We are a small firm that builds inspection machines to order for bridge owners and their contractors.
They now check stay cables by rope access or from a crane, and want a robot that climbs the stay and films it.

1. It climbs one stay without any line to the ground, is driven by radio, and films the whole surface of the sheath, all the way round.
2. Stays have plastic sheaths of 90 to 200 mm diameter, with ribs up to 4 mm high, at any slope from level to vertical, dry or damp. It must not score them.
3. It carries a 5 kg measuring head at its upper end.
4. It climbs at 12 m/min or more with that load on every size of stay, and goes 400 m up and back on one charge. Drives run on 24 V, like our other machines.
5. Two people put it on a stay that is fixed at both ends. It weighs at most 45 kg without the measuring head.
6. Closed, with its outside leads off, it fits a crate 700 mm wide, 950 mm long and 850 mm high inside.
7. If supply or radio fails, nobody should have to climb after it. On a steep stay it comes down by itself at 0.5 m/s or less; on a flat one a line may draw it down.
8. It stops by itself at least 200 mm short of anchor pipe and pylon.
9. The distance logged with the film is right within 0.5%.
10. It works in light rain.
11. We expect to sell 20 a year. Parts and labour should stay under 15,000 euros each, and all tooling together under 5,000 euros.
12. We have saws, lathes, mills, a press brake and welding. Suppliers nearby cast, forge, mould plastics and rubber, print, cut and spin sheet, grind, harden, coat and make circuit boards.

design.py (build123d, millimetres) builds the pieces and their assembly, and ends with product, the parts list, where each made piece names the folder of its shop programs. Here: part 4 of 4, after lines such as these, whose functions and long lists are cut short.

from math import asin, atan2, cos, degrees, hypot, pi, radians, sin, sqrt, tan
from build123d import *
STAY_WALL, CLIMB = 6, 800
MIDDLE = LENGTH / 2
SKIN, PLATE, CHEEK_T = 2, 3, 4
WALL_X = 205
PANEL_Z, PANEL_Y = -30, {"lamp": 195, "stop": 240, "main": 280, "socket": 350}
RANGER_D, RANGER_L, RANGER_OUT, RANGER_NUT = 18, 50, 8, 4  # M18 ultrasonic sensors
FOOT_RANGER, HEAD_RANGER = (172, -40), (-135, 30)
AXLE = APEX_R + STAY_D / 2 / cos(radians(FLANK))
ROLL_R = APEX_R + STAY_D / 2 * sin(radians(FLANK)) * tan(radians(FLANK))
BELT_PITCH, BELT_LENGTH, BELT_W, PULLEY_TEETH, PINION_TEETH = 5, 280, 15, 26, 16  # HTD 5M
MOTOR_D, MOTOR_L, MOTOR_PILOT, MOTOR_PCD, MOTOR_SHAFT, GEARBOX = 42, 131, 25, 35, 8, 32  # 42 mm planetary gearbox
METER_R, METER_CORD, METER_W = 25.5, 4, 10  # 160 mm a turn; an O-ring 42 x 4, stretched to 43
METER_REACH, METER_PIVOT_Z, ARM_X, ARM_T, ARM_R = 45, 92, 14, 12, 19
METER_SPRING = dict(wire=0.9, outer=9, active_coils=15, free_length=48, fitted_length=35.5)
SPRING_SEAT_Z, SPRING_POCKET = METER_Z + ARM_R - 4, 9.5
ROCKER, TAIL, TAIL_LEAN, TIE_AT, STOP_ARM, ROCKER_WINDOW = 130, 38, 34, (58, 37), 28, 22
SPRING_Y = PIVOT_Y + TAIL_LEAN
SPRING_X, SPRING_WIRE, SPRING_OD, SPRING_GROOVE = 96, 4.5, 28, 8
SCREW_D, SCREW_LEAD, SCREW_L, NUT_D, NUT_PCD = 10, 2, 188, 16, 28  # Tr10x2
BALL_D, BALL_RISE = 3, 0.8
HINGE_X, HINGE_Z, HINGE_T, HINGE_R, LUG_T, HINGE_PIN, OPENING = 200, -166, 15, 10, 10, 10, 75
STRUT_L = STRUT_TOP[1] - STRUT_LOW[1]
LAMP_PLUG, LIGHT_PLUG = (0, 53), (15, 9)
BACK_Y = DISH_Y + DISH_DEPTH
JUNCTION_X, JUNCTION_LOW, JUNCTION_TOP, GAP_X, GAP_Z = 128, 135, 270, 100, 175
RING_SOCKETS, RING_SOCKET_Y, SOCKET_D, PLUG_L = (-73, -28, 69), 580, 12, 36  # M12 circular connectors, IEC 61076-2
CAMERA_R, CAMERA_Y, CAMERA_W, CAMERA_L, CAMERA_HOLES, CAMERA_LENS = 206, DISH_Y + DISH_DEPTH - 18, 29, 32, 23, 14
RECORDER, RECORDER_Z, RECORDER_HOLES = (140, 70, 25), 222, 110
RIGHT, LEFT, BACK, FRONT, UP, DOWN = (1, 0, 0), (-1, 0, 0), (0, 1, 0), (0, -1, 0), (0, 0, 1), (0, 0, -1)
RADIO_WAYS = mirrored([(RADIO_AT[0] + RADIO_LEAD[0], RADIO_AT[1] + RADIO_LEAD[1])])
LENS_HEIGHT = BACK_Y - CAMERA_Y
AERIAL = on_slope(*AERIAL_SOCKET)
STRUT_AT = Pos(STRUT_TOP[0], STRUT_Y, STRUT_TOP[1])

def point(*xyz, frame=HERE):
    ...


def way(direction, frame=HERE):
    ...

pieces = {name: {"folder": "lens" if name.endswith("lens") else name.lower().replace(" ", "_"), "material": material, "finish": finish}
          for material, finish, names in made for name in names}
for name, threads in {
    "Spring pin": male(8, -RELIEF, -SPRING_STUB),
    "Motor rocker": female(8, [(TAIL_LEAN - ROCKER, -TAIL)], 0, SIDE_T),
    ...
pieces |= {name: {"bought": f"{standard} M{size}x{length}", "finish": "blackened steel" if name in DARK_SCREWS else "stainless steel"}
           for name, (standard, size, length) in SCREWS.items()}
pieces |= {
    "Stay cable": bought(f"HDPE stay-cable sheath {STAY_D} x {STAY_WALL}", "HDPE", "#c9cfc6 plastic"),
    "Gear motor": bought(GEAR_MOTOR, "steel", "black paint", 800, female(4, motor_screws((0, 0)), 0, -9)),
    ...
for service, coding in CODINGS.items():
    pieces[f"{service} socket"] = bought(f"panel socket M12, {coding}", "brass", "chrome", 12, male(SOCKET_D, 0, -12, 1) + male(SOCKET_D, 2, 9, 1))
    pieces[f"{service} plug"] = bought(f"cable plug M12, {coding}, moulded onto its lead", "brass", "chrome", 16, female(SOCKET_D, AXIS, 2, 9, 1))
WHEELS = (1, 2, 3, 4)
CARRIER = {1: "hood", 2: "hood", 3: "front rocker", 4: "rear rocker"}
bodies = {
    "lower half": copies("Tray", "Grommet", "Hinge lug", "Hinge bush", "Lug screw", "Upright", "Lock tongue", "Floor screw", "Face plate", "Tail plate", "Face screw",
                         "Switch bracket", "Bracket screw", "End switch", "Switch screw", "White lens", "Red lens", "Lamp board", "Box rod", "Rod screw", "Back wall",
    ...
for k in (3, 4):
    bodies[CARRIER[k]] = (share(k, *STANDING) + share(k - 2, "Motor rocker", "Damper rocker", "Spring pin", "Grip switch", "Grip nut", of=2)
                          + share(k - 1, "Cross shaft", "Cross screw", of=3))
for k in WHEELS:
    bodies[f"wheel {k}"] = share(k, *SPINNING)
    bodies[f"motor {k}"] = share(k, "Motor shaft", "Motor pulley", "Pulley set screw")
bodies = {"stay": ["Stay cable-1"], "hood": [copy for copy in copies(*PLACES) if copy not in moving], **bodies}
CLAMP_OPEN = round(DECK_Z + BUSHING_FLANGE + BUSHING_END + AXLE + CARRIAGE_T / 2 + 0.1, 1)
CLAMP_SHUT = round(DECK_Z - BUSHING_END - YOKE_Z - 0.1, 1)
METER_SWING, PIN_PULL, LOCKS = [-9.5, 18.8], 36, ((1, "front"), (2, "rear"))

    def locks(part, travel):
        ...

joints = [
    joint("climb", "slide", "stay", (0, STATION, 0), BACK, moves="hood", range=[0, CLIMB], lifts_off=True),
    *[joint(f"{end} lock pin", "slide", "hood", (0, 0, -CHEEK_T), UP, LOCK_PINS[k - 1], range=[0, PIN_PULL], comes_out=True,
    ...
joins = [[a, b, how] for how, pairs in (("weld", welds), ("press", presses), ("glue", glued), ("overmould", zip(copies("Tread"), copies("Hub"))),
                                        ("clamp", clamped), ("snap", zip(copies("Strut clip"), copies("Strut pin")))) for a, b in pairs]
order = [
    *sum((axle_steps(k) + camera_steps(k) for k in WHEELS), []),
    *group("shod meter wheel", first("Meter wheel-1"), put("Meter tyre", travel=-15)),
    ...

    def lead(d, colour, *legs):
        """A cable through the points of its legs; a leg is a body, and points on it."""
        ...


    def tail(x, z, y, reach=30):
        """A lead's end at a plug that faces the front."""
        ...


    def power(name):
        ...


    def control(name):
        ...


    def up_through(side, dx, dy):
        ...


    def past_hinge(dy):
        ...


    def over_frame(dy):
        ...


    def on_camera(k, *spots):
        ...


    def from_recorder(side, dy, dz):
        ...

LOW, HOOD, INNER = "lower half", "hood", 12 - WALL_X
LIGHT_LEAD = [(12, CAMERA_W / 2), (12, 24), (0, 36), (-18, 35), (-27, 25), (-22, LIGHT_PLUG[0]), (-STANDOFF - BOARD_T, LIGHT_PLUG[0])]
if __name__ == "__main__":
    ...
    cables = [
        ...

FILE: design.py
        # Past the hinge with a loop of slack, and over the drive frame
        lead(4, "black", (LOW, *power("panel"), *up_through(1, 2, -8), *past_hinge(0)),
             (HOOD, *over_frame(0), (-135, 225, 45), (-155, 262, -10), (-168, PANEL_Y["main"], PANEL_Z), (22 - WALL_X, PANEL_Y["main"], PANEL_Z))),
        lead(2.8, "black", (LOW, *control("aerial"), (-90, 140, -322), (60, 150, -300), *up_through(1, 3, 8), *past_hinge(6)),
             (HOOD, *over_frame(6), (-130, 262, 55), (-145, 345, 5), (-164, 405, -48), (-164, 440, -48), (-145, 480, -20),
              *[tuple((AERIAL * Pos(0, 0, z)).position) for z in (-26, -12)])),
        lead(4, "grey", (LOW, *control("foot"), (-30, 145, -282), (70, 140, -292), *up_through(1, -8, 0), *past_hinge(12)),
             (HOOD, *over_frame(12)[:2], (186, 290, -60), (178, 220, -52), (172, 110, -52), *tail(*FOOT_RANGER, RANGER_L - RANGER_OUT, -22)[::-1])),
        # In the ring
        lead(4, "grey", (HOOD, *tail(*HEAD_RANGER, BACK_Y + PLATE + RANGER_OUT - RANGER_L, 14), (-155, 602, 36), (-190, 632, 55), (-232, 652, 80), (-238, 657, 125),
                         (-205, 657, 182), (-158, 657, 220), (-104, 651, 216), (-86, 635, 220), (-79, 600, 228), (RING_SOCKETS[0] - 3, RING_SOCKET_Y, JUNCTION_TOP - 25),
                         (RING_SOCKETS[0] - 3, RING_SOCKET_Y, JUNCTION_TOP - 12))),
        *[lead(4, "grey", (HOOD, (x, RING_SOCKET_Y, JUNCTION_TOP - 12), (x, RING_SOCKET_Y, JUNCTION_TOP - 25), (0.8 * x, 605, RECORDER_Z + 2), (0.8 * x, 625, RECORDER_Z),
                           (0.8 * x, BACK_Y - RECORDER[2], RECORDER_Z))) for x in RING_SOCKETS],
        *[lead(4, "black", (HOOD, *from_recorder(side, 0, 0), (side * 150, 646, 215), *on_camera(k, (52, 0, LENS_HEIGHT - 2), (CAMERA_L, 0, LENS_HEIGHT))))
          for k, side in ((0, 1), (1, -1))],
        *[lead(4, "black", (HOOD, *from_recorder(side, 3, 6), (side * 160, 652, 226), (side * 215, 652, 180), (side * 262, 652, 90), (side * 272, 652, 0), (side * 250, 652, -100),
                            (side * 214, 650, -178), *on_camera(k, (50, 0, LENS_HEIGHT - 2), (CAMERA_L, 0, LENS_HEIGHT)))) for k, side in ((3, 1), (2, -1))],
        *[lead(4, "grey", (HOOD, *from_recorder(side, -2, -6), (x - side * 6, 643, z + 12), (x, 654, z), (x, BACK_Y + PLATE, z))) for side, (x, z) in zip((1, -1), RADIO_WAYS)],
        *[lead(2.5, "white", (HOOD, *on_camera(k, *[(x, y, LENS_HEIGHT - LIGHT_PLUG[1]) for x, y in LIGHT_LEAD]))) for k in range(4)],
    ]

    def rolled(distance):
        return {f"wheel {k}": round(degrees(distance / ROLL_R)) for k in WHEELS} | {"meter wheel": round(degrees(distance / METER_R))}

    BELT_RATIO = PULLEY_TEETH / PINION_TEETH
    product = {
        "name": "Stay-cable climbing inspection robot",
        "yearly": 20,
        "pieces": pieces,
        "bodies": bodies,
        "joins": joins,
        "joints": joints,
        "stops": [{"joint": "clamp", "at": CLAMP_OPEN, "between": ["Carriage-1", "Guide bushing-1"]},
                  {"joint": "clamp", "at": CLAMP_SHUT, "between": ["Yoke-1", "Guide bushing-1"]},
                  {"joint": "open", "at": OPENING, "between": ["Strut rod-1", "Strut tube-1"]},
                  {"joint": "meter arm", "at": METER_SWING[1], "between": ["Meter arm-1", "Lid bar-2"]}],
        "loops": [{"between": ["strut rod", "lower half"], "at": point(0, 0, -STRUT_L, frame=STRUT_AT), "axis": way(FRONT)}],
        "couples": [{"follows": "climb", "drive": "wheel 1", "friction": True, "ratio": round(radians(ROLL_R), 4), "between": ["Stay cable-1", "Tread-1"]},
                    {"follows": "clamp screw", "drive": "clamp", "ratio": -360 / SCREW_LEAD, "between": ["Clamp screw-1", "Clamp nut-1"], "unit": True},
                    *[{"follows": f"motor {k}", "drive": f"wheel {k}", "between": [f"Motor pulley-{k}", f"Wheel pulley-{k}"], "belt": f"Belt-{k}"} for k in WHEELS]],
        "followers": [{"joint": "meter arm", "between": ["Meter tyre-1", "Stay cable-1"], "toward": -1},
                      *[{"joint": CARRIER[k], "between": [f"Tread-{k}", "Stay cable-1"], "toward": 1} for k in (3, 4)]],
        "springs": [{"copy": "Meter spring-1", "from": ["meter arm", point(ARM_X + ARM_T / 2, MIDDLE, SPRING_SEAT_Z)],
                     "to": ["hood", point(ARM_X + ARM_T / 2, MIDDLE, SPRING_SEAT_Z + METER_SPRING["fitted_length"])]},
                    *[{"copy": f"Rocker spring-{k}", "from": ["front rocker", point(x, MIDDLE - SPRING_Y - SPRING_GROOVE / 2, TAIL - AXLE)],
                       "to": ["rear rocker", point(x, MIDDLE + SPRING_Y + SPRING_GROOVE / 2, TAIL - AXLE)]} for k, x in ((1, -SPRING_X), (2, SPRING_X))]],
        # A motor gives 0.15 N m at 4000 rpm, and 0.29 at its driver's limit; gearbox and belt pass 80% of it
        "drives": [*[{"joint": f"wheel {k}", "by": [f"Gear motor-{k}", f"Motor shaft-{k}"], "rated": round(0.15 * GEARBOX * BELT_RATIO * 0.8, 1),
                      "peak": round(0.29 * GEARBOX * BELT_RATIO * 0.8), "speed": round(4000 * 6 / GEARBOX / BELT_RATIO)} for k in WHEELS],
                   {"joint": "clamp", "by": ["Clamp motor-1", "Clamp screw-1"], "rated": 900, "peak": 1100, "speed": 6}],
        "tools": [{"on": "Ring back-1", "at": point(0, BACK_Y + PLATE, 130), "payload_kg": 5}],
        "cables": cables,
        "order": order,
        "show": [{"light": True, "seconds": 0.3}, {"move": rolled(CLIMB - 10), "seconds": 2.2},
                 {"move": {"clamp": CLAMP_OPEN + 2, **locks("ball", BALL_RISE)}, "seconds": 0.6}, {"move": locks("pin", PIN_PULL), "seconds": 0.3},
                 {"move": {"open": OPENING - 1}, "seconds": 0.8}, {"move": {"open": 0}, "seconds": 0.8}, {"move": locks("pin", 0), "seconds": 0.3},
                 {"move": {"clamp": 0, **locks("ball", 0)}, "seconds": 0.6}, {"move": rolled(0), "seconds": 1.8}],
        "stands": False,
        "mounted": ["Stay cable-1"],
        "spec": {"grams": 33000 + 5700, "volts": 24},
    }
